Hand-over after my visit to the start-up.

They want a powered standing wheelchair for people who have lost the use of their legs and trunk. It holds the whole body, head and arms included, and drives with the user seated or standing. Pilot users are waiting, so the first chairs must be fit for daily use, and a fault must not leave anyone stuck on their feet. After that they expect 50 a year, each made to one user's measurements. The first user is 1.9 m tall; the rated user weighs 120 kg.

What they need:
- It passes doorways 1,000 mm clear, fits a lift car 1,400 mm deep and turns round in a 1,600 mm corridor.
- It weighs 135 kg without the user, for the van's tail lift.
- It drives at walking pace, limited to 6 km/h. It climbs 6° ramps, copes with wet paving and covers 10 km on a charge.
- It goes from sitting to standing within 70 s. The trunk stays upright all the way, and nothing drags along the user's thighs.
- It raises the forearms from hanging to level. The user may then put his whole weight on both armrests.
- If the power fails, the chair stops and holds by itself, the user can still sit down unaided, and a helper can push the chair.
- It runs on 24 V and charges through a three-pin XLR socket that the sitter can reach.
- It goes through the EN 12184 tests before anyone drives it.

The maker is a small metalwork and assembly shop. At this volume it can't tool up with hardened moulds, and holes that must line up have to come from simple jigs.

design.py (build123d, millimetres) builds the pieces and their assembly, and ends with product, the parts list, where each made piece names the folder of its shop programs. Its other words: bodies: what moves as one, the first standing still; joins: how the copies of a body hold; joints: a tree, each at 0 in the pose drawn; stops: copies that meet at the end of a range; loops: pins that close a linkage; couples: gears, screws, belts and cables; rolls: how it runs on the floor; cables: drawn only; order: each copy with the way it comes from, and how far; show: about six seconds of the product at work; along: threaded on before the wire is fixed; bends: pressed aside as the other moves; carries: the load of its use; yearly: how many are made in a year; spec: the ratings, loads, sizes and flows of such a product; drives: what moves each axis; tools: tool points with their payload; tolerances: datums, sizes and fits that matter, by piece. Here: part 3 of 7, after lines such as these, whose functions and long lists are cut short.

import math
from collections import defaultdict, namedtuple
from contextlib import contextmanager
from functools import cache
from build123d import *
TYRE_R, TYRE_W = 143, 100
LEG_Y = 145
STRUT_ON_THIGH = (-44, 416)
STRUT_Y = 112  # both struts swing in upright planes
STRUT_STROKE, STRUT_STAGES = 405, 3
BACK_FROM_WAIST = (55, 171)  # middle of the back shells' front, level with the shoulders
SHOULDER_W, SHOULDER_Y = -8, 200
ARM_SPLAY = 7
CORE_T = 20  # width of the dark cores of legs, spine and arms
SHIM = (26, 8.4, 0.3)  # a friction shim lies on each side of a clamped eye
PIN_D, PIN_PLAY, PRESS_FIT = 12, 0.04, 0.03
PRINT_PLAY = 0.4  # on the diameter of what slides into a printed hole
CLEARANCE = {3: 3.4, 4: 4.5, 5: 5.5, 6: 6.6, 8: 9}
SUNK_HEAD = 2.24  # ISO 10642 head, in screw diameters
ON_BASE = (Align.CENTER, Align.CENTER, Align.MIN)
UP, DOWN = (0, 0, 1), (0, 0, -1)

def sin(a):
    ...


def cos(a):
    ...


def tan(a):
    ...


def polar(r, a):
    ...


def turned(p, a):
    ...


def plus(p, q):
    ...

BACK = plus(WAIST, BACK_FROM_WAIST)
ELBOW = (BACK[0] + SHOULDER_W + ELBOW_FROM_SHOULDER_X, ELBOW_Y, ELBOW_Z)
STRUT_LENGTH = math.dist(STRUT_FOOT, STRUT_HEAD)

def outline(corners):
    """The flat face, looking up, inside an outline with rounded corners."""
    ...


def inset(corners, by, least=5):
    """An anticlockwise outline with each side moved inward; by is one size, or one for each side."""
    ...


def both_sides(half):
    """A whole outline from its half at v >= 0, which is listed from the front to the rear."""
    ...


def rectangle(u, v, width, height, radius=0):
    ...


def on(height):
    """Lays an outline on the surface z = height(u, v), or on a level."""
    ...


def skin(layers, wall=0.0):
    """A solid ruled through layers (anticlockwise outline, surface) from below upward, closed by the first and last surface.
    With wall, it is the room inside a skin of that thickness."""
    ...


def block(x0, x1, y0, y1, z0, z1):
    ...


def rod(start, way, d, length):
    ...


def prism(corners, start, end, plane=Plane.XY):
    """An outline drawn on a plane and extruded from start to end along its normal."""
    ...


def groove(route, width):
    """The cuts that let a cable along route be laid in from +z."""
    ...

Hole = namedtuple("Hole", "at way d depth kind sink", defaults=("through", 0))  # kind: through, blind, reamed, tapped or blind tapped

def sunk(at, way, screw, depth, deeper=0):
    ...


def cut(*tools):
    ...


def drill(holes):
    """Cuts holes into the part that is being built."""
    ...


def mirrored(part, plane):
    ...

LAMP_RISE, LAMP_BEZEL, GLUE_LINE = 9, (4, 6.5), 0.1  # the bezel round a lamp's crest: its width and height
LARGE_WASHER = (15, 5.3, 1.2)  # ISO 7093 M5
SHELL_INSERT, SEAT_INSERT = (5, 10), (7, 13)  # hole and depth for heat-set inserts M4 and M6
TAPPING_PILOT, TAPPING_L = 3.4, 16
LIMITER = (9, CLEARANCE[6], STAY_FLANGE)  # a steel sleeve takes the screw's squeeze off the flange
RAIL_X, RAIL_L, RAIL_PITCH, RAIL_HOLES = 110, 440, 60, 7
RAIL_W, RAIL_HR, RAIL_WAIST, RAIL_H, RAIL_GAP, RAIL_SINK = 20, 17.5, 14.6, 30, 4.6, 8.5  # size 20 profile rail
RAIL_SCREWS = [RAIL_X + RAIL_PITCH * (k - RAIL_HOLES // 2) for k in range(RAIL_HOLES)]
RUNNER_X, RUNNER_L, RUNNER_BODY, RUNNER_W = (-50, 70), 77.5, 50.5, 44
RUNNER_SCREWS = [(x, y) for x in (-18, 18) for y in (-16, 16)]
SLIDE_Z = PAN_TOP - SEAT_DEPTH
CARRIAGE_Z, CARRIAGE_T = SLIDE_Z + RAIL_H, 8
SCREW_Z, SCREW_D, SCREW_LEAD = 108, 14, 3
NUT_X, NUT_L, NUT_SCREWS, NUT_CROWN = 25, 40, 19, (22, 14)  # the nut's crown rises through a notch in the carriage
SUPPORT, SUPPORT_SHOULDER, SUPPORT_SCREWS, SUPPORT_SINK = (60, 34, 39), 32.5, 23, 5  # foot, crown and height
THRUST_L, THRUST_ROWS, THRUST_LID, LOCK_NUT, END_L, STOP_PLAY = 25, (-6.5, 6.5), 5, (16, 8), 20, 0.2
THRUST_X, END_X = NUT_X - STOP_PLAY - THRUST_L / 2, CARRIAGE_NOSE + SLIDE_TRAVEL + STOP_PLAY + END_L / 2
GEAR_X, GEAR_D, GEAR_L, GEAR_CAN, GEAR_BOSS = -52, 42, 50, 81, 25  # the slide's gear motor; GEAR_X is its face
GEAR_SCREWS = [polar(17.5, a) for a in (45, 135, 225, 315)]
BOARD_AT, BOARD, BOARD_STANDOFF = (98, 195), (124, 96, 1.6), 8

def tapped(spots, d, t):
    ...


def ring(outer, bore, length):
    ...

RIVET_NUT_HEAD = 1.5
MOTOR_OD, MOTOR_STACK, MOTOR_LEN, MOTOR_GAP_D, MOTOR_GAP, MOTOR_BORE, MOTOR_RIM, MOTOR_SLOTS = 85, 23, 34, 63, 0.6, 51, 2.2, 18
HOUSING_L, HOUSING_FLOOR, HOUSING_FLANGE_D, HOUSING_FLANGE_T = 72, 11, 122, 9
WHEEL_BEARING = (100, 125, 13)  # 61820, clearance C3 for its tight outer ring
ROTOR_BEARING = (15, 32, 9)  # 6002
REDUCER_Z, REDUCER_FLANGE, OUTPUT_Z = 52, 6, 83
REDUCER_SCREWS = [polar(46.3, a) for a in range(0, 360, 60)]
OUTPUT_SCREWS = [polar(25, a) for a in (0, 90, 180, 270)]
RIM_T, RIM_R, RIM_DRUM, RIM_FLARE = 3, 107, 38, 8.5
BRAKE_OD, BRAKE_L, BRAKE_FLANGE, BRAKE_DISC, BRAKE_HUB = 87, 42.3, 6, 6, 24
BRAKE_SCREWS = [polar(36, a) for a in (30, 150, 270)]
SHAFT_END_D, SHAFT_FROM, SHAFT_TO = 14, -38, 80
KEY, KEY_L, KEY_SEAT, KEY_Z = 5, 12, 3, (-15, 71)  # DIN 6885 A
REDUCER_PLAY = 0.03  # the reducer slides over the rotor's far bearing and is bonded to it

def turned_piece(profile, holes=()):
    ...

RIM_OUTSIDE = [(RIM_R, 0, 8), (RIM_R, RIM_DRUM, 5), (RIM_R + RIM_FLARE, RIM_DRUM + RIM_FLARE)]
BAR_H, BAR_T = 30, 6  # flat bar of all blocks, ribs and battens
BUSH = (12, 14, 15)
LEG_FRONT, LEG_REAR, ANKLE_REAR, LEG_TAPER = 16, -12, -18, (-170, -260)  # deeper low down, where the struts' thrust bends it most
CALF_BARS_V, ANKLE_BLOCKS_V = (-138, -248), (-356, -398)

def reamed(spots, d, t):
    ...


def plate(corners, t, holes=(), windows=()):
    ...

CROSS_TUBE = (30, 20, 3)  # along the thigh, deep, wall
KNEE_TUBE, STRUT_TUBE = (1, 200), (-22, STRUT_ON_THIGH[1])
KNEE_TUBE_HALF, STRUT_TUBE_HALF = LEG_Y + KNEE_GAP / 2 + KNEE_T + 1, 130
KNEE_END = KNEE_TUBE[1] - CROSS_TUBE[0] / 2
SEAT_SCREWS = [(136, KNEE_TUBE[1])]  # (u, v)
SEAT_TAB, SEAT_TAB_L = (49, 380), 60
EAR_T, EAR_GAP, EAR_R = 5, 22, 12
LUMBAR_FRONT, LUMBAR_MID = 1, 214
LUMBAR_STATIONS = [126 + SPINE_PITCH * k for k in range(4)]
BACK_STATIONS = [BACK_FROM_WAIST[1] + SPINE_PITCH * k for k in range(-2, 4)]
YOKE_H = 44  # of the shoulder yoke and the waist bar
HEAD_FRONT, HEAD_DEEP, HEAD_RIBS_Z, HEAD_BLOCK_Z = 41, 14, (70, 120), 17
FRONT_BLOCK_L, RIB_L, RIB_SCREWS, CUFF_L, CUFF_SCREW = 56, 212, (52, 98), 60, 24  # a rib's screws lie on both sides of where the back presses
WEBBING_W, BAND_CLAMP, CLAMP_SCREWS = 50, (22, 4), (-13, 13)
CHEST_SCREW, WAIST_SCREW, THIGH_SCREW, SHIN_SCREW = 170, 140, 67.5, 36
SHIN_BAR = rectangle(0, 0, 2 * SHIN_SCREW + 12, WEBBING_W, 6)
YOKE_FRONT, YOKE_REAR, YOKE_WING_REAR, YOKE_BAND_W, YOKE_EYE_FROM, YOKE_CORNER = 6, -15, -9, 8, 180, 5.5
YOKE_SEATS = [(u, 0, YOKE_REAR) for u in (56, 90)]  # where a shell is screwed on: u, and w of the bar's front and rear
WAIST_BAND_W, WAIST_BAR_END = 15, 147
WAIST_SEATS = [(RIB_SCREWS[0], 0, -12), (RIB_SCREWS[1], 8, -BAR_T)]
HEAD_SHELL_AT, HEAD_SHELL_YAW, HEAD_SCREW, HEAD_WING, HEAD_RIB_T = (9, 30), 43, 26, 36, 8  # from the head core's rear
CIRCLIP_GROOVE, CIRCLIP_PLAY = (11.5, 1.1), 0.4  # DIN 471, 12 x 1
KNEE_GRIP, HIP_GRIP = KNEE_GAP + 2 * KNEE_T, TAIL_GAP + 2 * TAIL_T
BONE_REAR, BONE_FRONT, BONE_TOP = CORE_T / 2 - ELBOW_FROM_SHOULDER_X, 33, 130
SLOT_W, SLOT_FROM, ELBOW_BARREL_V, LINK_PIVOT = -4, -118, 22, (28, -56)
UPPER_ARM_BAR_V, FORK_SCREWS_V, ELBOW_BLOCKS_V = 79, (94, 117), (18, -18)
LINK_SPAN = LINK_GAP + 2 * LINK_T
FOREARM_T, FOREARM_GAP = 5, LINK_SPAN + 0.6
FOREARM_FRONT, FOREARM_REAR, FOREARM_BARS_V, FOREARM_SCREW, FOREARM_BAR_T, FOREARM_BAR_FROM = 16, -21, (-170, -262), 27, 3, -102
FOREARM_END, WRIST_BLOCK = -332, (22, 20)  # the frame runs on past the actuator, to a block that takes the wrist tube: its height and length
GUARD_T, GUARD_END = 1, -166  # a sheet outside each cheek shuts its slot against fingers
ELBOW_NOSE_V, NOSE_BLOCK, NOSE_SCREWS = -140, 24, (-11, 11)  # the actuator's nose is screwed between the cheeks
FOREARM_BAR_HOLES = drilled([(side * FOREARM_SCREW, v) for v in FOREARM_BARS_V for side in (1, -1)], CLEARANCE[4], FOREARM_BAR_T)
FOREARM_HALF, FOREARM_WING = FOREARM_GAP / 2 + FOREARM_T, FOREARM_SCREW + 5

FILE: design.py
def make_forearm_bar():
    """Joins the cheeks and lies under the pad; its wings take the shell's screws."""
    with BuildPart() as bar:
        with BuildSketch():
            add(outline(rectangle(0, (FOREARM_BAR_FROM + FOREARM_END) / 2, 2 * FOREARM_HALF - 4, FOREARM_BAR_FROM - FOREARM_END, 3)))
            with Locations(*[(0, v) for v in FOREARM_BARS_V]):
                RectangleRounded(2 * FOREARM_WING, BAR_H, 8)
        extrude(amount=FOREARM_BAR_T)
        drill(FOREARM_BAR_HOLES)
    return bar.part


# ---------------------------------------------------------------- shells, pads and bands, as (u, v, w); left pieces, u outward
# A shell's front is a hollow cylinder (u, w of its lowest line, radius). Its back bulges: (depth, u, spread across, v, spread along).
Dish = namedtuple("Dish", "corners bevels front back rim pad")
SHELL_WALL, SHELL_RIB, POWDER_HOLE, PAD_INSET = 2.5, 2, 16, 5
HEAD = Dish([(0, -62, 5), (88, -30, 20), (92, 20, 300), (86, 61, 16), (0, 57, 5)], [9, 8, 8, 8, 4], (44, 0, 150), (-21, 40, 330, 0, 1100), 4, 6)
UPPER_BACK = Dish([(34, -140, 5), (170, -140, 24), (197, 105, 500), (189, 174, 45), (115, 193, 400), (34, 198, 5)], [27, 14, 15, 20, 20, 12], (0, 0, 830), (-35, 30, 640, 40, 2400), 5, 8)
LUMBAR = Dish([(34, -106, 5), (156, -70, 36), (165, 20, 400), (156, 96, 30), (34, 107, 5)], [15, 11, 11, 14, 7], (0, 0, 400), (-38, 0, 560, 0, 2500), 5, 8)
THIGH = Dish([(33, 132, 6), (140, 116, 200), (205, 148, 50), (205, 270, 600), (170, 440, 400), (118, 548, 60), (33, 548, 14)], [16, 17, 19, 20, 20, 40, 6], (85, 10, 237), (-46, 70, 400, 335, 1900), 6, 8)
CALF = Dish([(-28, -340, 12), (28, -340, 12), (58, -100, 500), (54, -36, 42), (-54, -36, 42), (-58, -100, 500)], [10, 11, 13, 22, 13, 11], (0, 26, 120), (-24, 0, 150, -200, 12000), 7, 8)
UPPER_ARM = Dish([(-35, 40, 6), (35, 40, 6), (36, 100, 400), (34, 168, 12), (-34, 168, 12), (-36, 100, 400)], [10, 8, 8, 10, 8, 8], (0, 42, 120), (12, 0, 170, 100, 2500), 5, 6)
FOREARM = Dish([(-14, -380, 10), (14, -380, 10), (36, -295, 300), (42, -52, 22), (-42, -52, 22), (-36, -295, 300)], [22, 7, 11, 22, 11, 7], (0, 23, 150), (-36, 0, 80, -130, 3000), 9, 6)
CABLE_WAY = 9
BACK_CABLE = [(21, -72, -15), (70, -70, -12), (150, -46, 3), (184, -46, 3)]
THIGH_CABLE = [(118, 104, 2), (118, 160, -14), (118, 224, -14)]  # under the knee tube
BACK_CUSHION = [(36, -84, 4), (138, -64, 14), (150, 100, 400), (137, 150, 18), (36, 156, 4)]
THIGH_CUSHION = [(60, 172, 6), (176, 176, 30), (182, 256, 200), (92, 540, 8), (54, 540, 6)]
YOKE_COVER = [(133, -30, 8), (176, -50, 6), (183, 50, 6), (133, 30, 8)]
# A band's half: its screws, where it leaves the shell and its widest (all from the middle), its reach, its bend, its width,
# the length of hook-and-loop that closes it (10 N/cm2 in shear), the screw of the clamp that holds it, and the slope of its tab.
Band = namedtuple("Band", "screw foot widest reach bend width lap clamp tilt", defaults=(None, 0))
BAND_T, BAND_TAB = 2, 15
BAND_WASHER = (12, 4.3, 1)  # ISO 7093 M4
CLOSURE_SEWN, CLOSURE_TAB = 50, 8
CHEST_BAND = Band(CHEST_SCREW, 186, 191, 319, 150, WEBBING_W, 220, 5)
WAIST_BAND = Band(WAIST_SCREW, 164, 170, 280, 135, WEBBING_W, 220, 5)
THIGH_BAND = Band(THIGH_SCREW, 86, 90, 240, 70, WEBBING_W, 220, 4, 17)
SHIN_BAND = Band(SHIN_SCREW, 54, 60, 132, 40, WEBBING_W, 150, 5)
UPPER_ARM_BAND = Band(CUFF_SCREW, 38, 50, 128, 30, 38, 90)
FOREARM_BAND = Band(FOREARM_SCREW, 41, 46, 96, 27, 38, 90)
WAIST_V = LUMBAR_STATIONS[3] - LUMBAR_MID
WAIST_BAND_AT = Pos(0, WAIST_V, WAIST_BAND_W)


def front_of(shell):
    u0, w0, r = shell.front
    return lambda u, v: w0 + r - math.sqrt(r * r - (u - u0) ** 2)


def back_of(shell):
    depth, u0, across, v0, along = shell.back
    return lambda u, v: depth + (u - u0) ** 2 / across + (v - v0) ** 2 / along

def dished(shell, solid=()):
    """A bevelled shell with a closed face under its pad, hollow but for its ribs and what is listed as solid."""
    front = front_of(shell)
    layers = [(inset(shell.corners, shell.bevels), on(back_of(shell))), (shell.corners, on(lambda u, v: front(u, v) - shell.rim)), (shell.corners, on(front))]
    us, vs = [c[0] for c in shell.corners], [c[1] for c in shell.corners]
    count, wide = round((max(vs) - min(vs)) / 55), max(us) - min(us) > 120
    rows = [min(vs) + (max(vs) - min(vs)) * k / count for k in range(1, count)]
    keel = min(us) + 43 if wide else (min(us) + max(us)) / 2
    ribs = [block(-250, 250, v - SHELL_RIB / 2, v + SHELL_RIB / 2, -90, 90) for v in rows] + [block(keel - SHELL_RIB / 2, keel + SHELL_RIB / 2, -600, 600, -90, 90)] * wide
    with BuildPart() as room:
        add(skin(layers, SHELL_WALL))
        cut(ribs[0].fuse(*ribs[1:], *solid))
    with BuildPart() as piece:
        add(skin(layers))
        cut(room.part)
        cut(*[rod((keel, v, front(keel, v) - 6), UP, POWDER_HOLE, 12) for v in rows])  # each opens the cells round it
    return piece.part


def boss(u, v, size=14):
    return rod((u, v, -90), UP, size, 180)


def insert_hole(u, v, w, size=SHELL_INSERT):
    return rod((u, v, w + 1), DOWN, size[0], size[1] + 1)


def rib_seat(v, reach, rear, height=BAR_H):
    return block(-reach - 0.5, reach + 0.5, v - height / 2 - 0.3, v + height / 2 + 0.3, rear, 90)


def rib_seats(heights):
    return [rib_seat(v, RIB_L / 2, -BAR_T) for v in heights] + [insert_hole(u, v, -BAR_T) for v in heights for u in RIB_SCREWS]


def yoke_seat(v, rear, seats):
    """The room for the yoke or the waist bar, whose rear runs through these (u, w)."""
    room = prism([*rear, (rear[-1][0], 60), (rear[0][0], 60)], -v - YOKE_H / 2 - 0.3, -v + YOKE_H / 2 + 0.3, Plane.XZ)
    return [room, *[insert_hole(u, v, w) for u, _, w in seats]]


def band_seat(band, side):
    return block(side * (band.screw - BAND_TAB - 1), side * (band.foot + 12), -band.width / 2 - 1, band.width / 2 + 1, -0.3, 60)


HEAD_MID = sum(HEAD_RIBS_Z) / 2
BACK_RIBS_V = [BACK_STATIONS[k] - BACK_FROM_WAIST[1] for k in (0, 4)]
LUMBAR_RIB_V = LUMBAR_STATIONS[1] - LUMBAR_MID


@cache
def make_left_head_shell():
    spots = [z - HEAD_MID for z in HEAD_RIBS_Z]
    with BuildPart() as shell:
        add(dished(HEAD, [boss(HEAD_SCREW, v) for v in spots]))
        for v in spots:
            cut(rib_seat(v, HEAD_WING, -HEAD_RIB_T, CORE_T), insert_hole(HEAD_SCREW, v, -HEAD_RIB_T, (SHELL_INSERT[0], 9)))
    return shell.part


@cache
def make_left_back_shell():
    back = back_of(UPPER_BACK)
    with BuildPart() as shell:
        add(dished(UPPER_BACK, [block(126, 200, -56, 56, -90, 90), *[boss(u, 0) for u, _, _ in YOKE_SEATS], *[boss(u, v) for v in BACK_RIBS_V for u in RIB_SCREWS]]))
        add(skin([(inset(YOKE_COVER, 6, 3), on(lambda u, v: back(u, v) - 6)), (YOKE_COVER, on(lambda u, v: back(u, v) + 1)), (inset(YOKE_COVER, 1), on(lambda u, v: back(u, v) + 14))]))
        cut(*yoke_seat(0, [(0, YOKE_REAR), (112, YOKE_REAR), (146, YOKE_WING_REAR - 0.5), (164, YOKE_WING_REAR - 0.5), (186, -22), (230, -22)], YOKE_SEATS), *rib_seats(BACK_RIBS_V))
        cut(rod((SHOULDER_Y, -40, SHOULDER_W), (0, 1, 0), 38, 80), band_seat(CHEST_BAND, 1).moved(Pos(0, 0, YOKE_BAND_W)), *groove(BACK_CABLE, CABLE_WAY))
    return shell.part


@cache
def make_left_lumbar_shell():
    (_, _, inner), (_, _, outer) = WAIST_SEATS
    with BuildPart() as shell:
        add(dished(LUMBAR, [block(122, 200, WAIST_V - 29, WAIST_V + 29, -90, 90), *[boss(u, v) for v in (LUMBAR_RIB_V, WAIST_V) for u in RIB_SCREWS]]))
        cut(*yoke_seat(WAIST_V, [(0, inner), (68, inner), (90, outer), (111, outer), (WAIST_BAR_END + 0.5, 6.7)], WAIST_SEATS), *rib_seats([LUMBAR_RIB_V]))
        cut(band_seat(WAIST_BAND, 1).moved(WAIST_BAND_AT))
    return shell.part


SOCKET_BASE_D, SOCKET_TIP_D, SOCKET_TIP_W, ROD_D = 68, 44, -68, 20
SOCKET_COLLAR = (62, 88, -49, 30)  # where the socket meets the shell: its two diameters, its face and its height
SEAT_SEATS = [(u, v, KNEE_TUBE[0] - CROSS_TUBE[1] / 2) for u, v in SEAT_SCREWS] + [(*SEAT_TAB, STRUT_TUBE[0] + CROSS_TUBE[1] / 2)]
# The user's knee lies ahead of the knee pin and above it, so his thighs move 140 mm along the frame between standing and sitting.
# He sits on two rolled pans, which carry pads and thigh bands; a driven slide under each takes it along with him
SEAT_TRAVEL, SEAT_PAN_T, SEAT_PAN_LIFT, SEAT_PAN_FROM, SEAT_PAN_TO = 140, 4, 8, 160, 556
SEAT_PAN = [(40, SEAT_PAN_FROM, 8), (198, SEAT_PAN_FROM, 36), (198, 320, 400), (165, 445, 400), (116, SEAT_PAN_TO, 54), (40, SEAT_PAN_TO, 8)]
SEAT_U, SEAT_PAN_W, SEAT_PAN_R = THIGH.front[0], THIGH.front[1] + SEAT_PAN_LIFT, THIGH.front[2] - SEAT_PAN_LIFT  # of the pan's underside
SEAT_SLIDE, SEAT_SLIDE_FROM, SEAT_SLIDE_ENDS, SEAT_TABLE = (40, 21), 217, (16, 8), (30, 130)  # width and height; width and length
SEAT_SLIDE_TO = SEAT_SLIDE_FROM + sum(SEAT_SLIDE_ENDS) + SEAT_TABLE[1] + SEAT_TRAVEL
SEAT_TABLE_V = SEAT_SLIDE_TO - SEAT_SLIDE_ENDS[1] - SEAT_TABLE[1] / 2
SEAT_MOTOR, SEAT_MOTOR_AT, SEAT_DRIVER_L = (26, 95), (-34, 5), 45  # beside the slide, toward the chair's middle
SEAT_RAIL_TOP, SEAT_RAIL_T = KNEE_TUBE[0] - CROSS_TUBE[1] / 2, 3
SEAT_RAIL_HOLES = [Hole((u, v, 0), UP, CLEARANCE[4], SEAT_RAIL_T) for v in (240, 360, 480) for u in (-13, 13)]
SLIDER_W, SLIDER_T, SLIDER_END, SLIDER_ROWS = 32, 6, 12, (-9, 9)
SLIDER_TOP = SLIDER_T + 0.5
SEAT_PAN_SCREWS = [(u, v) for v in (190, 275, 360, 520) for u in SLIDER_ROWS]
SLIDER_HOLES = [sunk((u, SEAT_TABLE_V + v, SLIDER_TOP), DOWN, 4, SLIDER_TOP, 0.6) for v in (-55, 55) for u in SLIDER_ROWS] + tapped(SEAT_PAN_SCREWS, 4, SLIDER_TOP)
THIGH_BAND_V, THIGH_BAND_TURN = 284, 9
THIGH_CLAMP_HOLES = tapped([(0, v) for v in CLAMP_SCREWS], 4, BAND_CLAMP[1])
SOCKET_AT, SOCKET_D, SOCKET_WALL = (156, 262, -16), 24, 4  # the charging socket, under the left thigh and in the sitter's reach


def make_seat_rail():
    """Welded under the knee tube and onto the strut tube."""
    start = KNEE_END + 5
    return plate(rectangle(0, (start + SEAT_SLIDE_TO) / 2, SEAT_SLIDE[0], SEAT_SLIDE_TO - start, 3), SEAT_RAIL_T, SEAT_RAIL_HOLES)


def make_seat_slider():
    """The pan's backbone, hollowed to its curve."""
    with BuildPart() as slider:
        add(block(-SLIDER_W / 2, SLIDER_W / 2, SEAT_PAN_FROM + SLIDER_END, SEAT_PAN_TO - SLIDER_END, 0, SLIDER_T + 2))
        cut(rod((0, SEAT_PAN_FROM, SLIDER_T + SEAT_PAN_R), (0, 1, 0), 2 * SEAT_PAN_R, SEAT_PAN_TO))
        drill(SLIDER_HOLES)
    return slider.part


def make_thigh_clamp():
    """Its edges are rounded by tumbling, to spare the webbing."""
    return plate(rectangle(0, 0, BAND_CLAMP[0], WEBBING_W, 3), BAND_CLAMP[1], THIGH_CLAMP_HOLES)


def under_pan(side, angle):
    """A place on a pan's underside, level with the thigh band and this far round from the pan's lowest line."""
    return Pos(side * SEAT_U, THIGH_BAND_V, SEAT_PAN_W + SEAT_PAN_R) * Rot(0, -side * angle, 0) * Pos(0, 0, -SEAT_PAN_R)


def thigh_tabs(side):
    return [under_pan(side, THIGH_BAND_TURN + edge * THIGH_BAND.tilt) for edge in (1, -1)]


THIGH_SPLIT, THIGH_PEGS = 495, [(56, -10), (112, -6)]  # the hip end is a glued cap


@cache
def thigh_dish():
    w, v = STRUT_ON_THIGH
    side_on = Plane((0, 0, 0), x_dir=(0, 0, 1), z_dir=(-1, 0, 0))
    solid = [boss(u, at, 18) for u, at, _ in SEAT_SEATS] + [boss(STRUT_Y, v, 62), boss(*SOCKET_AT[:2], SOCKET_D + 20)]
    solid += [block(0, 250, THIGH_SPLIT - 3, THIGH_SPLIT + 3, -90, 90), block(73, 100, v - 14, v + 14, -90, 90)]
    fan = [plus((w, v), turned(p, a)) for a, points in ((238, ((0, 12), (130, 12))), (132, ((130, -12), (0, -12)))) for p in points]
    half, floor, route = SEAT_SLIDE[0] / 2 + 1, SEAT_RAIL_TOP - SEAT_RAIL_T - 3, [Vector(spot) for spot in THIGH_CABLE]
    with BuildPart() as shell:
        add(dished(THIGH, solid))
        with Locations((STRUT_Y, v, SOCKET_TIP_W)):
            Cone(SOCKET_TIP_D / 2, SOCKET_BASE_D / 2, 38, align=ON_BASE)
        with Locations((STRUT_Y, v, SOCKET_COLLAR[2])):
            Cone(SOCKET_COLLAR[0] / 2, SOCKET_COLLAR[1] / 2, SOCKET_COLLAR[3], align=ON_BASE)
        cut(prism([fan[0], fan[1], (w - 130, v), fan[2], fan[3]], -STRUT_Y - ROD_D / 2 - 1, -STRUT_Y + ROD_D / 2 + 1, side_on),  # the strut's swing
            block(STRUT_Y - 17, STRUT_Y + 17, v - 16, v + 16, w - EAR_R - 1, 90), rod((STRUT_Y - 30, v, w), (1, 0, 0), PIN_D + 0.3, 60))
        face = HIP_GRIP / 2 - 0.2  # the strut's pin goes through the shell and carries it; these take its head and its circlip
        cut(rod((STRUT_Y + face, v, w), (1, 0, 0), 19, 60), rod((STRUT_Y - face, v, w), (-1, 0, 0), 21, 10))
        cut(block(0, STRUT_TUBE_HALF + 1, v - 15.5, v + 15.5, STRUT_TUBE[0] - 10.5, 90), rib_seat(KNEE_TUBE[1], KNEE_TUBE_HALF, SEAT_SEATS[0][2], CROSS_TUBE[0]),
            block(0, SEAT_U, SEAT_TAB[1] - 10, v + 17, SEAT_SEATS[1][2], 90),
            block(LEG_Y - 19.5, LEG_Y + 19.5, 100, KNEE_END + 1, -10, 90), block(LEG_Y - 24, LEG_Y + 24, 100, 157, 10, 90), block(LEG_Y - 24, LEG_Y, 100, 157, -3, 90))  # room for the frame
        cut(block(SEAT_U - half, SEAT_U + half, KNEE_END + 3, SEAT_SLIDE_TO + 1, floor, 90), block(0, SEAT_U, SEAT_SLIDE_FROM - 3, SEAT_SLIDE_FROM + SEAT_DRIVER_L + SEAT_MOTOR[1] + 1, floor - 3, 90))  # for the slide
        cut(block(SEAT_U, SOCKET_AT[0] - 10, KNEE_TUBE[1] + 15, SOCKET_AT[1] + 14, -9, 90), block(SEAT_U, LEG_Y - 18, KNEE_TUBE[1] - 20, SOCKET_AT[1] - 6, floor - 4, 90))  # for the harness
        cut(rod((STRUT_Y + 40, v, THIGH.front[1]), UP, 10, 15))  # lets the powder out beside the strut's boss
        cut(*[insert_hole(*seat, SEAT_INSERT) for seat in SEAT_SEATS], *[rod(a, b - a, CABLE_WAY + 2, (b - a).length + 2) for a, b in zip(route, route[1:])])
    return shell.part


@cache
def thigh_shell():
    with BuildPart() as shell:
        add(thigh_dish() & block(0, 250, 0, THIGH_SPLIT, -90, 90))
        cut(*[rod((u, THIGH_SPLIT, w), (0, -1, 0), CLEARANCE[6], 4) for u, w in THIGH_PEGS])
    return shell.part


def make_left_thigh_shell():
    """It takes the charging socket."""
    u, v, w = SOCKET_AT
    with BuildPart() as shell:
        add(thigh_shell())
        cut(rod(SOCKET_AT, DOWN, SOCKET_D + 8, 30), rod(SOCKET_AT, UP, SOCKET_D + 0.5, SOCKET_WALL), rod((u, v, w + SOCKET_WALL), UP, SOCKET_D + 14, 60))
    return shell.part


@cache
def make_left_thigh_cap():
    with BuildPart() as cap:
        add(thigh_dish() & block(0, 250, THIGH_SPLIT, 600, -90, 90))
        add([rod((u, THIGH_SPLIT + 1, w), (0, -1, 0), 6, 4) for u, w in THIGH_PEGS])
    return cap.part


def cuff(shell, spots, rear, band, level, cuts, solid=()):
    """A limb's shell, screwed to the rear of cross bars at spots (u, v); the first bar also holds the band."""
    both = [(side * u, v) for u, v in spots for side in (1, -1)]
    with BuildPart() as piece:
        add(dished(shell, [*solid, *(boss(u, v, 12) for u, v in both)]))
        cut(*cuts, *[band_seat(band, side).moved(Pos(0, spots[0][1], level)) for side in (1, -1)], *[insert_hole(u, v, rear) for u, v in both])
    return piece.part


CALF_SPOTS, UPPER_ARM_SPOTS, FOREARM_SPOTS = [(CUFF_SCREW, v) for v in CALF_BARS_V], [(CUFF_SCREW, UPPER_ARM_BAR_V)], [(FOREARM_SCREW, v) for v in FOREARM_BARS_V]


def make_calf_shell():
    leg = [block(-10.5, 10.5, -400, 0, LEG_REAR - 1, 90), block(-10.5, 10.5, -400, LEG_TAPER[0] + 10, ANKLE_REAR - 0.6, 90), block(-18, 18, -400, 0, -3, 90), block(-31, 31, -120, 0, 0, 90)]
    bars = [prism(inset(SHIN_BAR, -0.4), LEG_FRONT, 90).moved(Pos(0, CALF_BARS_V[0])), rib_seat(CALF_BARS_V[1], CUFF_L / 2, LEG_FRONT)]
    return cuff(CALF, CALF_SPOTS, LEG_FRONT, SHIN_BAND, LEG_FRONT + BAR_T, leg + bars)


def upper_arm_cuff():
    bone = [block(-10.5, 10.5, 0, BONE_TOP + 1, BONE_REAR - 0.3, 90), block(-10.5, 10.5, 0, 52, 0, 90), rib_seat(UPPER_ARM_BAR_V, CUFF_L / 2, BONE_FRONT)]
    return cuff(UPPER_ARM, UPPER_ARM_SPOTS, BONE_FRONT, UPPER_ARM_BAND, BONE_FRONT + BAR_T, bone)


@cache
def make_left_upper_arm_shell():
    """Open behind for the shoulder fork."""
    with BuildPart() as shell:
        add(upper_arm_cuff())
        fork = [turned(plus(c, (SHOULDER_Y - ELBOW[1], BACK[1] - ELBOW[2])), -ARM_SPLAY) for c in ((0, -21), (62.5, -21), (57, 21), (0, 21))]
        cut(prism(fork, 0, BONE_REAR + 2.5))
    return shell.part


ELBOW_RAM_D, ELBOW_RAM_L, GLAND_W = 32, 180, -25
ELBOW_RAM_END = ELBOW_NOSE_V - ELBOW_RAM_L
WRIST_D, WRIST_BORE, WRIST_W, WRIST_FROM, WRIST_TO = 14, 8, 3, ELBOW_RAM_END - 2, -420
WRIST_TUBE = (WRIST_D, WRIST_BORE, WRIST_FROM - WRIST_TO)
WRIST_BLOCK_HOLES = reamed([(0, 0)], WRIST_D + 0.1, WRIST_BLOCK[1])


@cache
def make_left_forearm_shell():
    """Its wrist end is solid, and it has room for the frame, the actuator and the cable on either side."""
    wide, r, nose = FOREARM_HALF + 0.5, ELBOW_RAM_D / 2 + 0.5, ELBOW_NOSE_V - NOSE_BLOCK
    frame = prism([(1.5, FOREARM_END - 1), (90, FOREARM_END - 1), (90, 0), (FOREARM_REAR - 0.5, 0), (FOREARM_REAR - 0.5, -174)], -wide, wide, Plane((0, 0, 0), x_dir=(0, 0, 1), z_dir=(-1, 0, 0)))
    ram = prism([(-r, SLOT_W - r, r - 1), (r, SLOT_W - r, r - 1), (r, 90), (-r, 90)], -nose - 1, 1 - ELBOW_RAM_END, Plane.XZ)
    guards = block(-wide - GUARD_T, wide + GUARD_T, GUARD_END - 0.5, 0, FOREARM_REAR - 0.5, 90)
    heads = block(-wide - GUARD_T - 3, wide + GUARD_T + 3, nose + 6, ELBOW_NOSE_V - 6, FOREARM_REAR, 90)
    cable = [block(-15, 15, nose - 1, -100, GLAND_W - 4.5, 90), block(-29.5, 29.5, -116, 0, -12, 90), prism(rectangle(0, FOREARM_REAR + 46, 59, 100, 4), 80, 122, Plane.XZ)]
    bars = [prism(rectangle(0, v, 2 * FOREARM_WING + 1, BAR_H + 1, 8), FOREARM_FRONT, 90) for v in FOREARM_BARS_V]
    return cuff(FOREARM, FOREARM_SPOTS, FOREARM_FRONT, FOREARM_BAND, FOREARM_FRONT + FOREARM_BAR_T, [frame, ram, guards, heads, *cable, *bars], [block(-60, 60, -400, -240, -90, 90)])


def make_right_forearm_shell():
    """Its wrist end has room for the block and the tube that carry the joystick."""
    half, (height, length) = FOREARM_GAP / 2 + 0.3, WRIST_BLOCK
    with BuildPart() as shell:
        add(make_left_forearm_shell())
        cut(block(-half, half, ELBOW_RAM_END, WRIST_FROM - length - 0.5, FOREARM_FRONT - height - 0.3, 90), rod((0, WRIST_FROM, WRIST_W), (0, -1, 0), WRIST_D + 1, 100))
    return shell.part


def make_wrist_block():
    """Lies as (u, w) about the tube; welded between the cheeks."""
    height, length = WRIST_BLOCK
    return plate(rectangle(0, FOREARM_FRONT - WRIST_W - height / 2, FOREARM_GAP, height), length, WRIST_BLOCK_HOLES)


def make_wrist_tube():
    return ring(*WRIST_TUBE)


HAND_POD = [(-20, -526, 10), (20, -526, 10), (33, -470, 200), (31, -388, 14), (-31, -388, 14), (-33, -470, 200)]
HAND_PLINTH = [(-20, -470, 8), (20, -470, 8), (23, -395, 8), (-23, -395, 8)]
STICK_AT, STICK_BODY, STICK_L, HAND_TOP, PLINTH_TOP = -446, (30, 22), 82, 12, 24
STOP_AT, LOWERING_AT, BUTTON_D = -503, -482, 16  # the stop button and the emergency lowering button, under the user's hand
KEYPAD_AT, KEYPAD = -414, (36, 24, 1.5)


def make_hand_pod():
    with BuildPart() as pod:
        add(skin([(inset(HAND_POD, [20, 9, 9, 10, 9, 9]), on(-16)), (HAND_POD, on(2)), (inset(HAND_POD, 4), on(HAND_TOP))]))
        add(skin([(HAND_PLINTH, on(HAND_TOP - 2)), (inset(HAND_PLINTH, 3), on(PLINTH_TOP))]))
        cut(rod((0, STICK_AT, PLINTH_TOP), DOWN, STICK_BODY[0] + PRINT_PLAY, STICK_BODY[1] + 10))
        cut(*[rod((0, v, HAND_TOP), DOWN, BUTTON_D + PRINT_PLAY, 19) for v in (STOP_AT, LOWERING_AT)])
        cut(rod((0, WRIST_TO, WRIST_W), (0, 1, 0), WRIST_D + PRINT_PLAY, 40))
        cut(block(-4, 4, STICK_AT, WRIST_TO, -8, WRIST_W + 3.5))
        cut(block(-5, 5, STOP_AT, STICK_AT, -10, -3))
        cut(block(-3, 3, STICK_AT, KEYPAD_AT - 6, WRIST_W, PLINTH_TOP))
    return pod.part


def make_right_head_shell():
    return mirrored(make_left_head_shell(), Plane.YZ)


def make_right_back_shell():
    return mirrored(make_left_back_shell(), Plane.YZ)


def make_right_lumbar_shell():
    return mirrored(make_left_lumbar_shell(), Plane.YZ)


def make_right_thigh_shell():
    return mirrored(thigh_shell(), Plane.YZ)


def make_right_thigh_cap():
    return mirrored(make_left_thigh_cap(), Plane.YZ)


def make_right_upper_arm_shell():
    return mirrored(make_left_upper_arm_shell(), Plane.YZ)


Pad = namedtuple("Pad", "flat front t")  # its outline as cut, from the lowest line of the cylinder that it lies on


def pad_for(shell, corners=None, lift=0, t=None, side=1):
    u0, w0, r = shell.front
    t, r = t or shell.pad, r - lift - GLUE_LINE
    flat = [(side * (r - t / 2) * math.asin((u - u0) / r), v, corner) for u, v, corner in corners or inset(shell.corners, PAD_INSET, 3)]
    return Pad(flat[::side], (side * u0, w0 + lift + GLUE_LINE, r), t)


def wrapped(pad):
    u0, w0, r = pad.front

    def lay(radius):
        return lambda s, v: Vector(u0 + radius * math.sin(s / (r - pad.t / 2)), v, w0 + r - radius * math.cos(s / (r - pad.t / 2)))

    with BuildPart() as piece:
        add(skin([(pad.flat, lay(r)), (pad.flat, lay(r - pad.t))]))
    return piece.part


FOREARM_EDGE = inset(FOREARM.corners, PAD_INSET, 3)
ELBOW_NOTCH = [(side * (LINK_SPAN / 2 + 1.5), v, 3) for side, v in ((1, FOREARM_EDGE[3][1]), (1, -91), (-1, -91), (-1, FOREARM_EDGE[3][1]))]  # the bone swings through it
PADS = {"Calf pad": pad_for(CALF), "Upper arm pad": pad_for(UPPER_ARM), "Forearm pad": pad_for(FOREARM, FOREARM_EDGE[:4] + ELBOW_NOTCH + FOREARM_EDGE[4:])}
SEAT_PANS = {side: pad_for(THIGH, SEAT_PAN, SEAT_PAN_LIFT - GLUE_LINE, SEAT_PAN_T, side) for side in (1, -1)}
SEAT_PAD_LIFT = SEAT_PAN_LIFT + SEAT_PAN_T
for hand, sign in (("Left", 1), ("Right", -1)):
    PADS |= {f"{hand} head pad": pad_for(HEAD, side=sign), f"{hand} back pad": pad_for(UPPER_BACK, side=sign), f"{hand} back cushion": pad_for(UPPER_BACK, BACK_CUSHION, UPPER_BACK.pad + GLUE_LINE, 10, sign),
             f"{hand} lumbar pad": pad_for(LUMBAR, side=sign), f"{hand} thigh pad": pad_for(THIGH, SEAT_PAN, SEAT_PAD_LIFT, side=sign),
             f"{hand} thigh cushion": pad_for(THIGH, THIGH_CUSHION, SEAT_PAD_LIFT + THIGH.pad + GLUE_LINE, 10, sign)}
BANDS = {"Chest band": CHEST_BAND, "Waist band": WAIST_BAND, "Thigh band": THIGH_BAND, "Shin band": SHIN_BAND, "Upper arm band": UPPER_ARM_BAND, "Forearm band": FOREARM_BAND}
BAND_BEND = 2.5  # inside radius where a band leaves its tab


def band_rise(band):
    return (band.foot - band.screw) * tan(band.tilt)


def band_flare(band):
    return math.degrees(math.atan2(band.widest - band.foot, band.reach - band_rise(band)))


def band_holes(band):
    u, w = plus((band.screw, 0), polar(BAND_T, 90 + band.tilt))
    return [Hole((u, v, w), (sin(band.tilt), 0, -cos(band.tilt)), CLEARANCE[band.clamp or 4], BAND_T) for v in (CLAMP_SCREWS if band.clamp else (0,))]


def band_half(band):
    """Half a band, from its screwed tab round to the middle of the front."""
    flare, start, foot = band_flare(band), plus((band.screw, 0), polar(-BAND_TAB, band.tilt)), (band.foot, band_rise(band))
    half_turn = (90 - flare - band.tilt) / 2
    outside = [start, (*foot, BAND_BEND + BAND_T), (band.widest, band.reach, band.bend), (0.5, band.reach)]
    inside = [plus(start, polar(BAND_T, 90 + band.tilt)), (*plus(foot, polar(BAND_T / cos(half_turn), 90 + band.tilt + half_turn)), BAND_BEND),
              (band.widest - BAND_T * tan(45 + flare / 2), band.reach - BAND_T, band.bend - BAND_T), (0.5, band.reach - BAND_T)]
    with BuildPart() as half:
        with BuildSketch(Plane.XZ):
            add(outline(outside + inside[::-1]))
        extrude(amount=band.width / 2, both=True)
        drill(band_holes(band))
    return half.part


def closure_run(band, length, tab=0):
    """How a closure of this length lies on a half of its band: the straight from the middle, the angle through which it follows the bend, and the straight after it."""
    whole = 90 + band_flare(band)
    straight = band.widest - band.bend * tan(whole / 2)
    angle = min(whole, round(math.degrees((length - straight) / band.bend)))
    return straight, angle, max(length - straight - math.radians(angle) * band.bend, tab)


def closure_runs(band):
    return closure_run(band, CLOSURE_SEWN, BAND_T), closure_run(band, band.lap, CLOSURE_TAB)


def closure(band):
    """The hook-and-loop tongue that is sewn to one half of a band and closes over the other."""
    def side(r):
        halves = []
        for sign, (straight, angle, tail) in zip((-1, 1), closure_runs(band)):
            lead = r * tan(angle / 2)
            corner = (straight + lead, band.reach - band.bend + r)
            halves += [(sign * c[0], *c[1:]) for c in ((*corner, r), plus(corner, polar(lead + tail, -angle)))][::sign]
        return halves

    with BuildPart() as tongue:
        with BuildSketch(Plane.XZ):
            add(outline(side(band.bend) + side(band.bend + BAND_T)[::-1]))
        extrude(amount=band.width / 2, both=True)
    return tongue.part


def seat_pan_holes(side):
    """To the slider, then to the clamps of the thigh band."""
    top = SEAT_PAN_W + SEAT_PAN_T + 0.4
    holes = [sunk((side * SEAT_U + u, v, top), DOWN, 4, SEAT_PAN_T + 0.4, 0.3) for u, v in SEAT_PAN_SCREWS]
    return holes + [sunk(tuple((tab * Pos(0, v, SEAT_PAN_T)).position), tuple((tab * Pos(*DOWN)).position - tab.position), 4, SEAT_PAN_T) for tab in thigh_tabs(side) for v in CLAMP_SCREWS]


def seat_pan(side):
    with BuildPart() as pan:
        add(wrapped(SEAT_PANS[side]))
        drill(seat_pan_holes(side))
    return pan.part


def make_left_seat_pan():
    return seat_pan(1)


def make_right_seat_pan():
    return seat_pan(-1)


def make_chest_closure():
    return closure(CHEST_BAND)


def make_waist_closure():
    return closure(WAIST_BAND)


def make_thigh_closure():
    return closure(THIGH_BAND)


def make_shin_closure():
    return closure(SHIN_BAND)


def make_upper_arm_closure():
    return closure(UPPER_ARM_BAND)


def make_forearm_closure():
    return closure(FOREARM_BAND)


def make_calf_pad():
    return wrapped(PADS["Calf pad"])


def make_upper_arm_pad():
    return wrapped(PADS["Upper arm pad"])


def make_forearm_pad():
    return wrapped(PADS["Forearm pad"])


def make_left_head_pad():
    return wrapped(PADS["Left head pad"])


def make_right_head_pad():
    return wrapped(PADS["Right head pad"])


def make_left_back_pad():
    return wrapped(PADS["Left back pad"])


def make_right_back_pad():
    return wrapped(PADS["Right back pad"])


def make_left_back_cushion():
    return wrapped(PADS["Left back cushion"])


def make_right_back_cushion():
    return wrapped(PADS["Right back cushion"])


def make_left_lumbar_pad():
    return wrapped(PADS["Left lumbar pad"])


def make_right_lumbar_pad():
    return wrapped(PADS["Right lumbar pad"])


def make_left_thigh_pad():
    return wrapped(PADS["Left thigh pad"])


def make_right_thigh_pad():
    return wrapped(PADS["Right thigh pad"])


def make_chest_band():
    return band_half(CHEST_BAND)


def make_waist_band():
    return band_half(WAIST_BAND)


def make_thigh_band():
    return band_half(THIGH_BAND)


def make_shin_band():
    return band_half(SHIN_BAND)


def make_upper_arm_band():
    return band_half(UPPER_ARM_BAND)


def make_forearm_band():
    return band_half(FOREARM_BAND)


def make_left_thigh_cushion():
    return wrapped(PADS["Left thigh cushion"])


def make_right_thigh_cushion():
    return wrapped(PADS["Right thigh cushion"])


# ---------------------------------------------------------------- standard parts; a screw's shank points to -z
CAP_HEADS = {4: (7, 3), 5: (8.5, 4), 6: (10, 5), 8: (13, 6)}  # head and key, ISO 4762
BUTTON_HEADS = {3: (5.7, 1.65, 2), 4: (7.6, 2.2, 2.5), 5: (9.5, 2.75, 3), 6: (10.5, 3.3, 4), 8: (14, 4.4, 5)}  # head, height and key, ISO 7380
NUT_AF, NUT_H, NUT_COLLAR = 10, 5.2, 1.8  # ISO 7040 M6


def headed(d, length, head, key, top):
    tip = 0.1 * d
    with BuildPart() as screw:
        add(turned_piece([(0, -length), (d / 2 - tip, -length), (d / 2, tip - length), *head, (0, top)]))
        with BuildSketch(Plane.XY.offset(top)):
            RegularPolygon(key / 2, 6, major_radius=False)
        extrude(amount=-0.4 * d, mode=Mode.SUBTRACT)
    return screw.part


def cap_screw(d, length):
    head, key = CAP_HEADS[d]
    return headed(d, length, [(d / 2, 0), (head / 2, 0), (head / 2, 0.9 * d), (0.45 * head, d)], key, d)


def button_screw(d, length):
    head, height, key = BUTTON_HEADS[d]
    return headed(d, length, [(d / 2, 0), (head / 2, 0), (head / 2, 0.15 * height), (0.38 * head, 0.75 * height, height), (0.65 * key, height)], key, height)


def countersunk_screw(d, length):
    return headed(d, length, [(d / 2, (1 - SUNK_HEAD) * d / 2), (SUNK_HEAD * d / 2, 0)], BUTTON_HEADS[d][2], 0)


def make_tapping_screw():
    return turned_piece([(0, -TAPPING_L), (0.4, -TAPPING_L), (2.1, 3.4 - TAPPING_L), (2.1, 0), (4, 0), (4, 2), (2.6, 3.5), (0, 3.5)])


def dowel(d, length):
    tip = 0.1 * d
    return turned_piece([(0, 0), (d / 2 - tip, 0), (d / 2, tip), (d / 2, length - tip), (d / 2 - tip, length), (0, length)])


def sleeve(outer, bore, low, high):
    return turned_piece([(bore / 2, low), (outer / 2, low), (outer / 2, high), (bore / 2, high)])


def make_insert_m4():
    return sleeve(SHELL_INSERT[0], 4, -6, 0)


def make_insert_m6():
    return sleeve(SEAT_INSERT[0], 6, -8, 0)


def make_rivet_nut():
    return turned_piece([(3, -14), (4.45, -14), (4.45, 0), (6.5, 0), (6.5, RIVET_NUT_HEAD), (3.6, RIVET_NUT_HEAD), (3.6, -7.5), (3, -7.5)])


def make_nut():
    with BuildPart() as nut:
        with BuildSketch():
            RegularPolygon(NUT_AF / 2, 6, major_radius=False)
            Circle(3, mode=Mode.SUBTRACT)
        extrude(amount=NUT_H)
        add(turned_piece([(3, NUT_H), (4.7, NUT_H), (4, NUT_H + NUT_COLLAR), (3, NUT_H + NUT_COLLAR)]))
    return nut.part


WASHER, SMALL_WASHER = (12, 6.4, 1.6), (9, 4.3, 0.8)  # ISO 7089 M6 and M4


def make_washer():
    return ring(*WASHER)


def make_small_washer():
    return ring(*SMALL_WASHER)


def make_compression_limiter():
    return ring(*LIMITER)


def make_band_washer():
    return ring(*BAND_WASHER)


def make_large_washer():
    return ring(*LARGE_WASHER)


def make_friction_shim():
    return ring(*SHIM)


HOLD_DOWN_L = 255


def make_threaded_rod():
    return turned_piece([(0, -HOLD_DOWN_L), (3, -HOLD_DOWN_L), (3, 0), (0, 0)])

def make_standoff():
    with BuildPart() as standoff:
        with BuildSketch():
            RegularPolygon(2.75, 6, major_radius=False)
        extrude(amount=BOARD_STANDOFF)
        add(rod((0, 0, 0), DOWN, 3, 6))
        cut(rod((0, 0, BOARD_STANDOFF), DOWN, 3, 6))
    return standoff.part


def make_bush():
    return ring(BUSH[1], BUSH[0], BUSH[2])


def make_circlip():
    r = CIRCLIP_GROOVE[0] / 2
    with BuildPart() as clip:
        with BuildSketch():
            with Locations((0, 0.35)):
                Circle(r + 1.45)
            with Locations((-3.35, -6), (3.35, -6)):
                RectangleRounded(3.4, 5, 1)
            Circle(r, mode=Mode.SUBTRACT)
            Rectangle(3.3, 12, align=(Align.CENTER, Align.MAX), mode=Mode.SUBTRACT)
            with Locations((-3.35, -6.6), (3.35, -6.6)):
                Circle(0.85, mode=Mode.SUBTRACT)
        extrude(amount=1)
    return clip.part


def make_key():
    with BuildPart() as key:
        with BuildSketch():
            SlotOverall(KEY_L, KEY)
        extrude(amount=KEY)
    return key.part


# ---------------------------------------------------------------- bought parts of a hub
ROTOR_RACE, WHEEL_RACES = 20.4, (108.75, 116.25)  # where the rings of each bearing part
OUTPUT_D, OUTPUT_FROM, SUN_D = 66, 66, 24
ENCODER, MAGNET = (34, 8), (6, 3)
END_TURNS = (MOTOR_LEN - MOTOR_STACK) / 2


def make_rotor_bearing_inner():
    return ring(ROTOR_RACE, ROTOR_BEARING[0], ROTOR_BEARING[2])


def make_rotor_bearing_outer():
    return ring(ROTOR_BEARING[1], ROTOR_RACE + 0.1, ROTOR_BEARING[2])


def make_wheel_bearing_inner():
    """With its balls and cage."""
    r, race, balls, width = WHEEL_BEARING[0] / 2, WHEEL_RACES[0] / 2, WHEEL_RACES[1] / 2 - 0.05, WHEEL_BEARING[2]
    return turned_piece([(r, 0), (race, 0), (race, 3.4), (balls, 3.4), (balls, width - 3.4), (race, width - 3.4), (race, width), (r, width)])


def make_wheel_bearing_outer():
    return ring(WHEEL_BEARING[1], WHEEL_RACES[1], WHEEL_BEARING[2])


def make_motor_stator():
    with BuildPart() as stack:
        add(ring(MOTOR_OD, MOTOR_GAP_D, MOTOR_STACK))
        with PolarLocations(MOTOR_GAP_D / 2, MOTOR_SLOTS):
            Box(2.4, 1.2, MOTOR_STACK, align=ON_BASE, mode=Mode.SUBTRACT)
    return stack.part


def make_motor_winding():
    """The end turns on one side of the stack."""
    outer, inner = MOTOR_OD / 2 - MOTOR_RIM, MOTOR_GAP_D / 2 + 1.3
    with BuildPart() as winding:
        add(turned_piece([(inner, 0), (outer, 0), (outer, END_TURNS, 1.6), (inner, END_TURNS, 1.6)]))
        with Locations((0, 0, END_TURNS)):
            with PolarLocations((outer + inner) / 2, MOTOR_SLOTS):
                Box(outer - inner + 2, 1, 1.5 * END_TURNS, mode=Mode.SUBTRACT)
    return winding.part


def make_motor_rotor():
    return sleeve(MOTOR_GAP_D - 2 * MOTOR_GAP, MOTOR_BORE, -2, MOTOR_STACK + 2)


def keyed_hub(profile):
    with BuildPart() as hub:
        add(turned_piece(profile))
        cut(block(0, SHAFT_END_D / 2 + 2.3, -KEY / 2, KEY / 2, -100, 100))
    return hub.part


REDUCER_TOP = HOUSING_L + REDUCER_FLANGE
REDUCER_HOLES = [Hole((x, y, REDUCER_TOP), DOWN, CLEARANCE[4], REDUCER_FLANGE) for x, y in REDUCER_SCREWS]
OUTPUT_HOLES = [Hole((x, y, OUTPUT_Z), DOWN, 6, 13) for x, y in OUTPUT_SCREWS]


def make_reducer_case():
    seat, room, bore = REDUCER_Z + ROTOR_BEARING[2], OUTPUT_D / 2 + 0.1, (ROTOR_BEARING[1] + REDUCER_PLAY) / 2
    return turned_piece([(bore, REDUCER_Z), (MOTOR_OD / 2, REDUCER_Z), (MOTOR_OD / 2, HOUSING_L), (53, HOUSING_L), (53, REDUCER_TOP), (room, REDUCER_TOP), (room, OUTPUT_FROM - 0.1),
                         (SUN_D / 2 + 0.1, OUTPUT_FROM - 0.1), (SUN_D / 2 + 0.1, seat), (bore, seat)], REDUCER_HOLES)


def make_reducer_input():
    low = REDUCER_Z + ROTOR_BEARING[2] + 1
    return keyed_hub([(SHAFT_END_D / 2, low), (SUN_D / 2, low), (SUN_D / 2, SHAFT_TO), (SHAFT_END_D / 2, SHAFT_TO)])


def make_reducer_output():
    return turned_piece([(SUN_D / 2 + 0.5, OUTPUT_FROM), (OUTPUT_D / 2, OUTPUT_FROM), (OUTPUT_D / 2, OUTPUT_Z), (0, OUTPUT_Z), (0, SHAFT_TO + 1), (SUN_D / 2 + 0.5, SHAFT_TO + 1)], OUTPUT_HOLES)


BRAKE_HOLES = [Hole((x, -y, BRAKE_L), DOWN, 4.3, BRAKE_L) for x, y in BRAKE_SCREWS]


RELEASE_T, RELEASE_R, RELEASE_ARM, RELEASE_W, RELEASE_TURN, SHEATH_D = 3, 28, 49, 10, 10, 5
RELEASE_Z = BRAKE_L + 0.1


def make_brake_body():
    """Flange, armature plate and coil, round the room of the friction disc. Two lugs stop the release lever; either takes its cable's sheath."""
    bore, r, rub, collar = BRAKE_HUB / 2 + 0.5, BRAKE_OD / 2, BRAKE_FLANGE + BRAKE_DISC + 0.1, ENCODER[0] / 2 + 1
    top = RELEASE_Z + RELEASE_T + 0.1
    rear = [(collar + 2, BRAKE_L), (collar + 2, top), (collar + 4, top), (collar + 4, top + 1), (collar, top + 1), (collar, BRAKE_L)]
    with BuildPart() as body:
        add(turned_piece([(bore, 0), (r, 0), (r, BRAKE_L - 0.9), (r - 0.9, BRAKE_L), *rear, (bore, BRAKE_L), (bore, rub), (32, rub), (32, BRAKE_FLANGE - 0.1), (bore, BRAKE_FLANGE - 0.1)], BRAKE_HOLES))
        for side in (1, -1):
            with BuildPart(mode=Mode.PRIVATE) as lug:
                add(block(side * RELEASE_W / 2, side * (RELEASE_W / 2 + 8), -RELEASE_ARM - 5, 6 - r, BRAKE_L - 4, top + 3))
                cut(rod((0, -RELEASE_ARM, RELEASE_Z + RELEASE_T / 2), (side, 0, 0), SHEATH_D + 0.6, 20))
            add(lug.part.moved(Rot(0, 0, side * RELEASE_TURN / 2)))
    return body.part


def make_brake_lever():
    """The hand release: a cam ring on the brake's back, which draws the armature off the disc."""
    with BuildPart() as lever:
        with BuildSketch():
            Circle(RELEASE_R)
            add(outline(rectangle(0, -(RELEASE_ARM + 5) / 2, RELEASE_W, RELEASE_ARM + 5, 3)))
            Circle(ENCODER[0] / 2 + 3 + RUNNING, mode=Mode.SUBTRACT)
        extrude(amount=RELEASE_T)
    return lever.part


def make_brake_disc():
    bore, low = SHAFT_END_D / 2, BRAKE_FLANGE
    return keyed_hub([(bore, low), (31, low), (31, low + BRAKE_DISC), (BRAKE_HUB / 2, low + BRAKE_DISC), (BRAKE_HUB / 2, low + 18), (bore, low + 18)])


def make_encoder():
    return turned_piece([(0, 0), (ENCODER[0] / 2, 0), (ENCODER[0] / 2, ENCODER[1], 1), (0, ENCODER[1])])


def make_encoder_magnet():
    return turned_piece([(0, 0), (MAGNET[0] / 2, 0), (MAGNET[0] / 2, MAGNET[1]), (0, MAGNET[1])])


def make_tyre():
    """Its bore is drawn as moulded, 2 % under the rim."""
    flare, half, crown, fall = RIM_OUTSIDE[-1], TYRE_W / 2, 110, 13
    apex = TYRE_R - crown + crown / cos(fall)
    return turned_piece(both_sides([(apex, 0, crown), (apex - half * tan(fall), half, 16), (flare[0] + 3, half, 3), flare, (RIM_R, RIM_DRUM), (0.978 * RIM_R, RIM_DRUM - 6)]))


# ---------------------------------------------------------------- bought parts of the foot slide
RAIL_HOLE_LIST = [Hole((x - RAIL_X, 0, RAIL_HR - RAIL_SINK), DOWN, 6, RAIL_HR - RAIL_SINK) for x in RAIL_SCREWS]
RUNNER_HOLES = [Hole((x, y, RAIL_H), DOWN, 5, 6) for x, y in RUNNER_SCREWS]
NUT_HOLES = [Hole((0, side * NUT_SCREWS, CARRIAGE_Z - SCREW_Z), DOWN, 5, 10) for side in (1, -1)]
SUPPORT_FOOT = SUPPORT_SHOULDER - SUPPORT_SINK
THRUST_HOLES, END_HOLES = ([Hole((x, side * SUPPORT_SCREWS, SUPPORT_FOOT), DOWN, CLEARANCE[6], SUPPORT_FOOT) for x in rows for side in (1, -1)] for rows in (THRUST_ROWS, (0,)))
GEAR_HOLES = [Hole((x, y, 0), DOWN, 4, 8) for x, y in GEAR_SCREWS]
GEAR_SHAFT, JOURNAL_D, END_JOURNAL, COUPLING = (8, 22), 10, (8, 12), (20, 25)
LOCK_NUT_X = THRUST_X - THRUST_L / 2 - THRUST_LID - LOCK_NUT[1] - 0.1
COUPLING_X = GEAR_X + GEAR_SHAFT[1] + 0.5 - COUPLING[1] / 2


def rail_section(play, length):
    w, waist, h = RAIL_W / 2 + play, RAIL_WAIST / 2 + play, RAIL_HR
    half = [(w, 0), (w, 0.45 * h), (waist, 0.58 * h), (waist, 0.68 * h), (w, 0.8 * h), (w, h + play, 1)]
    return prism(half + [(-c[0], *c[1:]) for c in reversed(half)], -length / 2, length / 2, Plane.YZ)


def make_rail():
    with BuildPart() as rail:
        add(rail_section(0, RAIL_L))
        with Locations(*[(x - RAIL_X, 0, RAIL_HR) for x in RAIL_SCREWS]):
            CounterBoreHole(3, 4.75, RAIL_SINK)
    return rail.part


def make_runner():
    with BuildPart() as runner:
        add(block(-RUNNER_BODY / 2, RUNNER_BODY / 2, -RUNNER_W / 2, RUNNER_W / 2, RAIL_GAP, RAIL_H))
        add(block(-RUNNER_L / 2, RUNNER_L / 2, 0.7 - RUNNER_W / 2, RUNNER_W / 2 - 0.7, RAIL_GAP, RAIL_H - 1.3))
        cut(rail_section(0.15, RUNNER_L + 2))
        drill(RUNNER_HOLES)
    return runner.part


def make_lead_screw():
    """Along z, which is the chair's x."""
    start, low, high = GEAR_X + GEAR_SHAFT[1] + 1, THRUST_X + THRUST_L / 2 + 0.1, END_X - END_L / 2 - 0.1
    stub, journal, thread, tip, end = GEAR_SHAFT[0] / 2, JOURNAL_D / 2, SCREW_D / 2, END_JOURNAL[0] / 2, high + END_JOURNAL[1]
    return turned_piece([(0, start), (stub, start), (stub, start + 15), (journal, start + 15), (journal, low), (thread, low), (thread, high), (tip, high), (tip, end), (0, end)])


def make_lead_nut():
    with BuildPart() as nut:
        add(block(-NUT_L / 2, NUT_L / 2, -25, 25, -16, CARRIAGE_Z - SCREW_Z))
        add(block(-NUT_L / 2, NUT_L / 2, -NUT_CROWN[0] / 2, NUT_CROWN[0] / 2, 0, NUT_CROWN[1]))
        cut(rod((-NUT_L, 0, 0), (1, 0, 0), SCREW_D + 0.1, 2 * NUT_L))
        drill(NUT_HOLES)
    return nut.part


def screw_support(length, lid, bore, holes):
    (foot, crown, top), height = SUPPORT, SCREW_Z - SLIDE_Z
    with BuildPart() as support:
        Box(length, foot, SUPPORT_SHOULDER, align=ON_BASE)
        Box(length, crown, top, align=ON_BASE)
        add(block(-length / 2 - lid, 0, -crown / 2, crown / 2, top - crown, top))
        cut(rod((-length, 0, height), (1, 0, 0), bore + RUNNING, 2 * length), *[rod(hole.at, UP, 10.8, top) for hole in holes])
        drill(holes)
    return support.part


def make_thrust_support():
    return screw_support(THRUST_L, THRUST_LID, JOURNAL_D, THRUST_HOLES)


def make_end_support():
    return screw_support(END_L, 0, END_JOURNAL[0], END_HOLES)


def make_lock_nut():
    with BuildPart() as nut:
        with BuildSketch():
            RectangleRounded(LOCK_NUT[0], LOCK_NUT[0], 3)
            Circle(JOURNAL_D / 2, mode=Mode.SUBTRACT)
        extrude(amount=LOCK_NUT[1])
    return nut.part


def make_coupling():
    return ring(COUPLING[0], GEAR_SHAFT[0], COUPLING[1])


def make_slide_motor():
    r, bore, end = GEAR_D / 2, GEAR_SHAFT[0] / 2 + 0.05, -GEAR_L - GEAR_CAN
    return turned_piece([(0, end), (r - 2, end), (r - 2, end + 14), (r - 0.1, end + 14), (r - 0.1, -GEAR_L), (r, -GEAR_L), (r, 0), (GEAR_BOSS / 2, 0), (GEAR_BOSS / 2, 2.5), (bore, 2.5), (bore, -8), (0, -8)], GEAR_HOLES)


def make_slide_motor_shaft():
    r = GEAR_SHAFT[0] / 2
    with BuildPart() as shaft:
        add(rod((0, 0, -8), UP, 2 * r, 8 + GEAR_SHAFT[1]))
        cut(block(r - 1, r, -r, r, 6, GEAR_SHAFT[1]))
    return shaft.part


# ---------------------------------------------------------------- actuators; those of struts and hip lie along z from their lower pin, whose axis is x
STRUT_TUBES = (30, 26.8, 23.6, ROD_D)
STRUT_NOSE, STRUT_TAIL, STRUT_COLLAR, STRUT_STEP = 125, -80, 6, 3
STAGE_TRAVEL = STRUT_STROKE / STRUT_STAGES
STRUT_SHUT = STRUT_LENGTH - STRUT_STROKE
STRUT_MOTOR, STRUT_GEAR = (56, 94, -62), (48, 22)  # across, its reach inward and its place on the strut; its gear housing, across and outward
STRUT_EYE_R, RUNNING = 11, 0.04


def strut_room(stage):
    """The half section of the bore that a stage runs in: its collar stops on the floor and under the guide."""
    r, floor = STRUT_TUBES[stage] / 2 + RUNNING, STRUT_TAIL + STRUT_STEP * stage
    guide, nose = floor + STRUT_COLLAR + STAGE_TRAVEL, STRUT_NOSE + STRUT_STEP * (stage - 1)
    return [(r, nose), (r, guide), (r + 0.5, guide), (r + 0.5, floor), (0, floor)]


def strut_outside(stage):
    r, foot = STRUT_TUBES[stage] / 2, STRUT_TAIL + STRUT_STEP * stage
    return [(0, foot), (r + 0.5, foot), (r + 0.5, foot + STRUT_COLLAR), (r, foot + STRUT_COLLAR)]
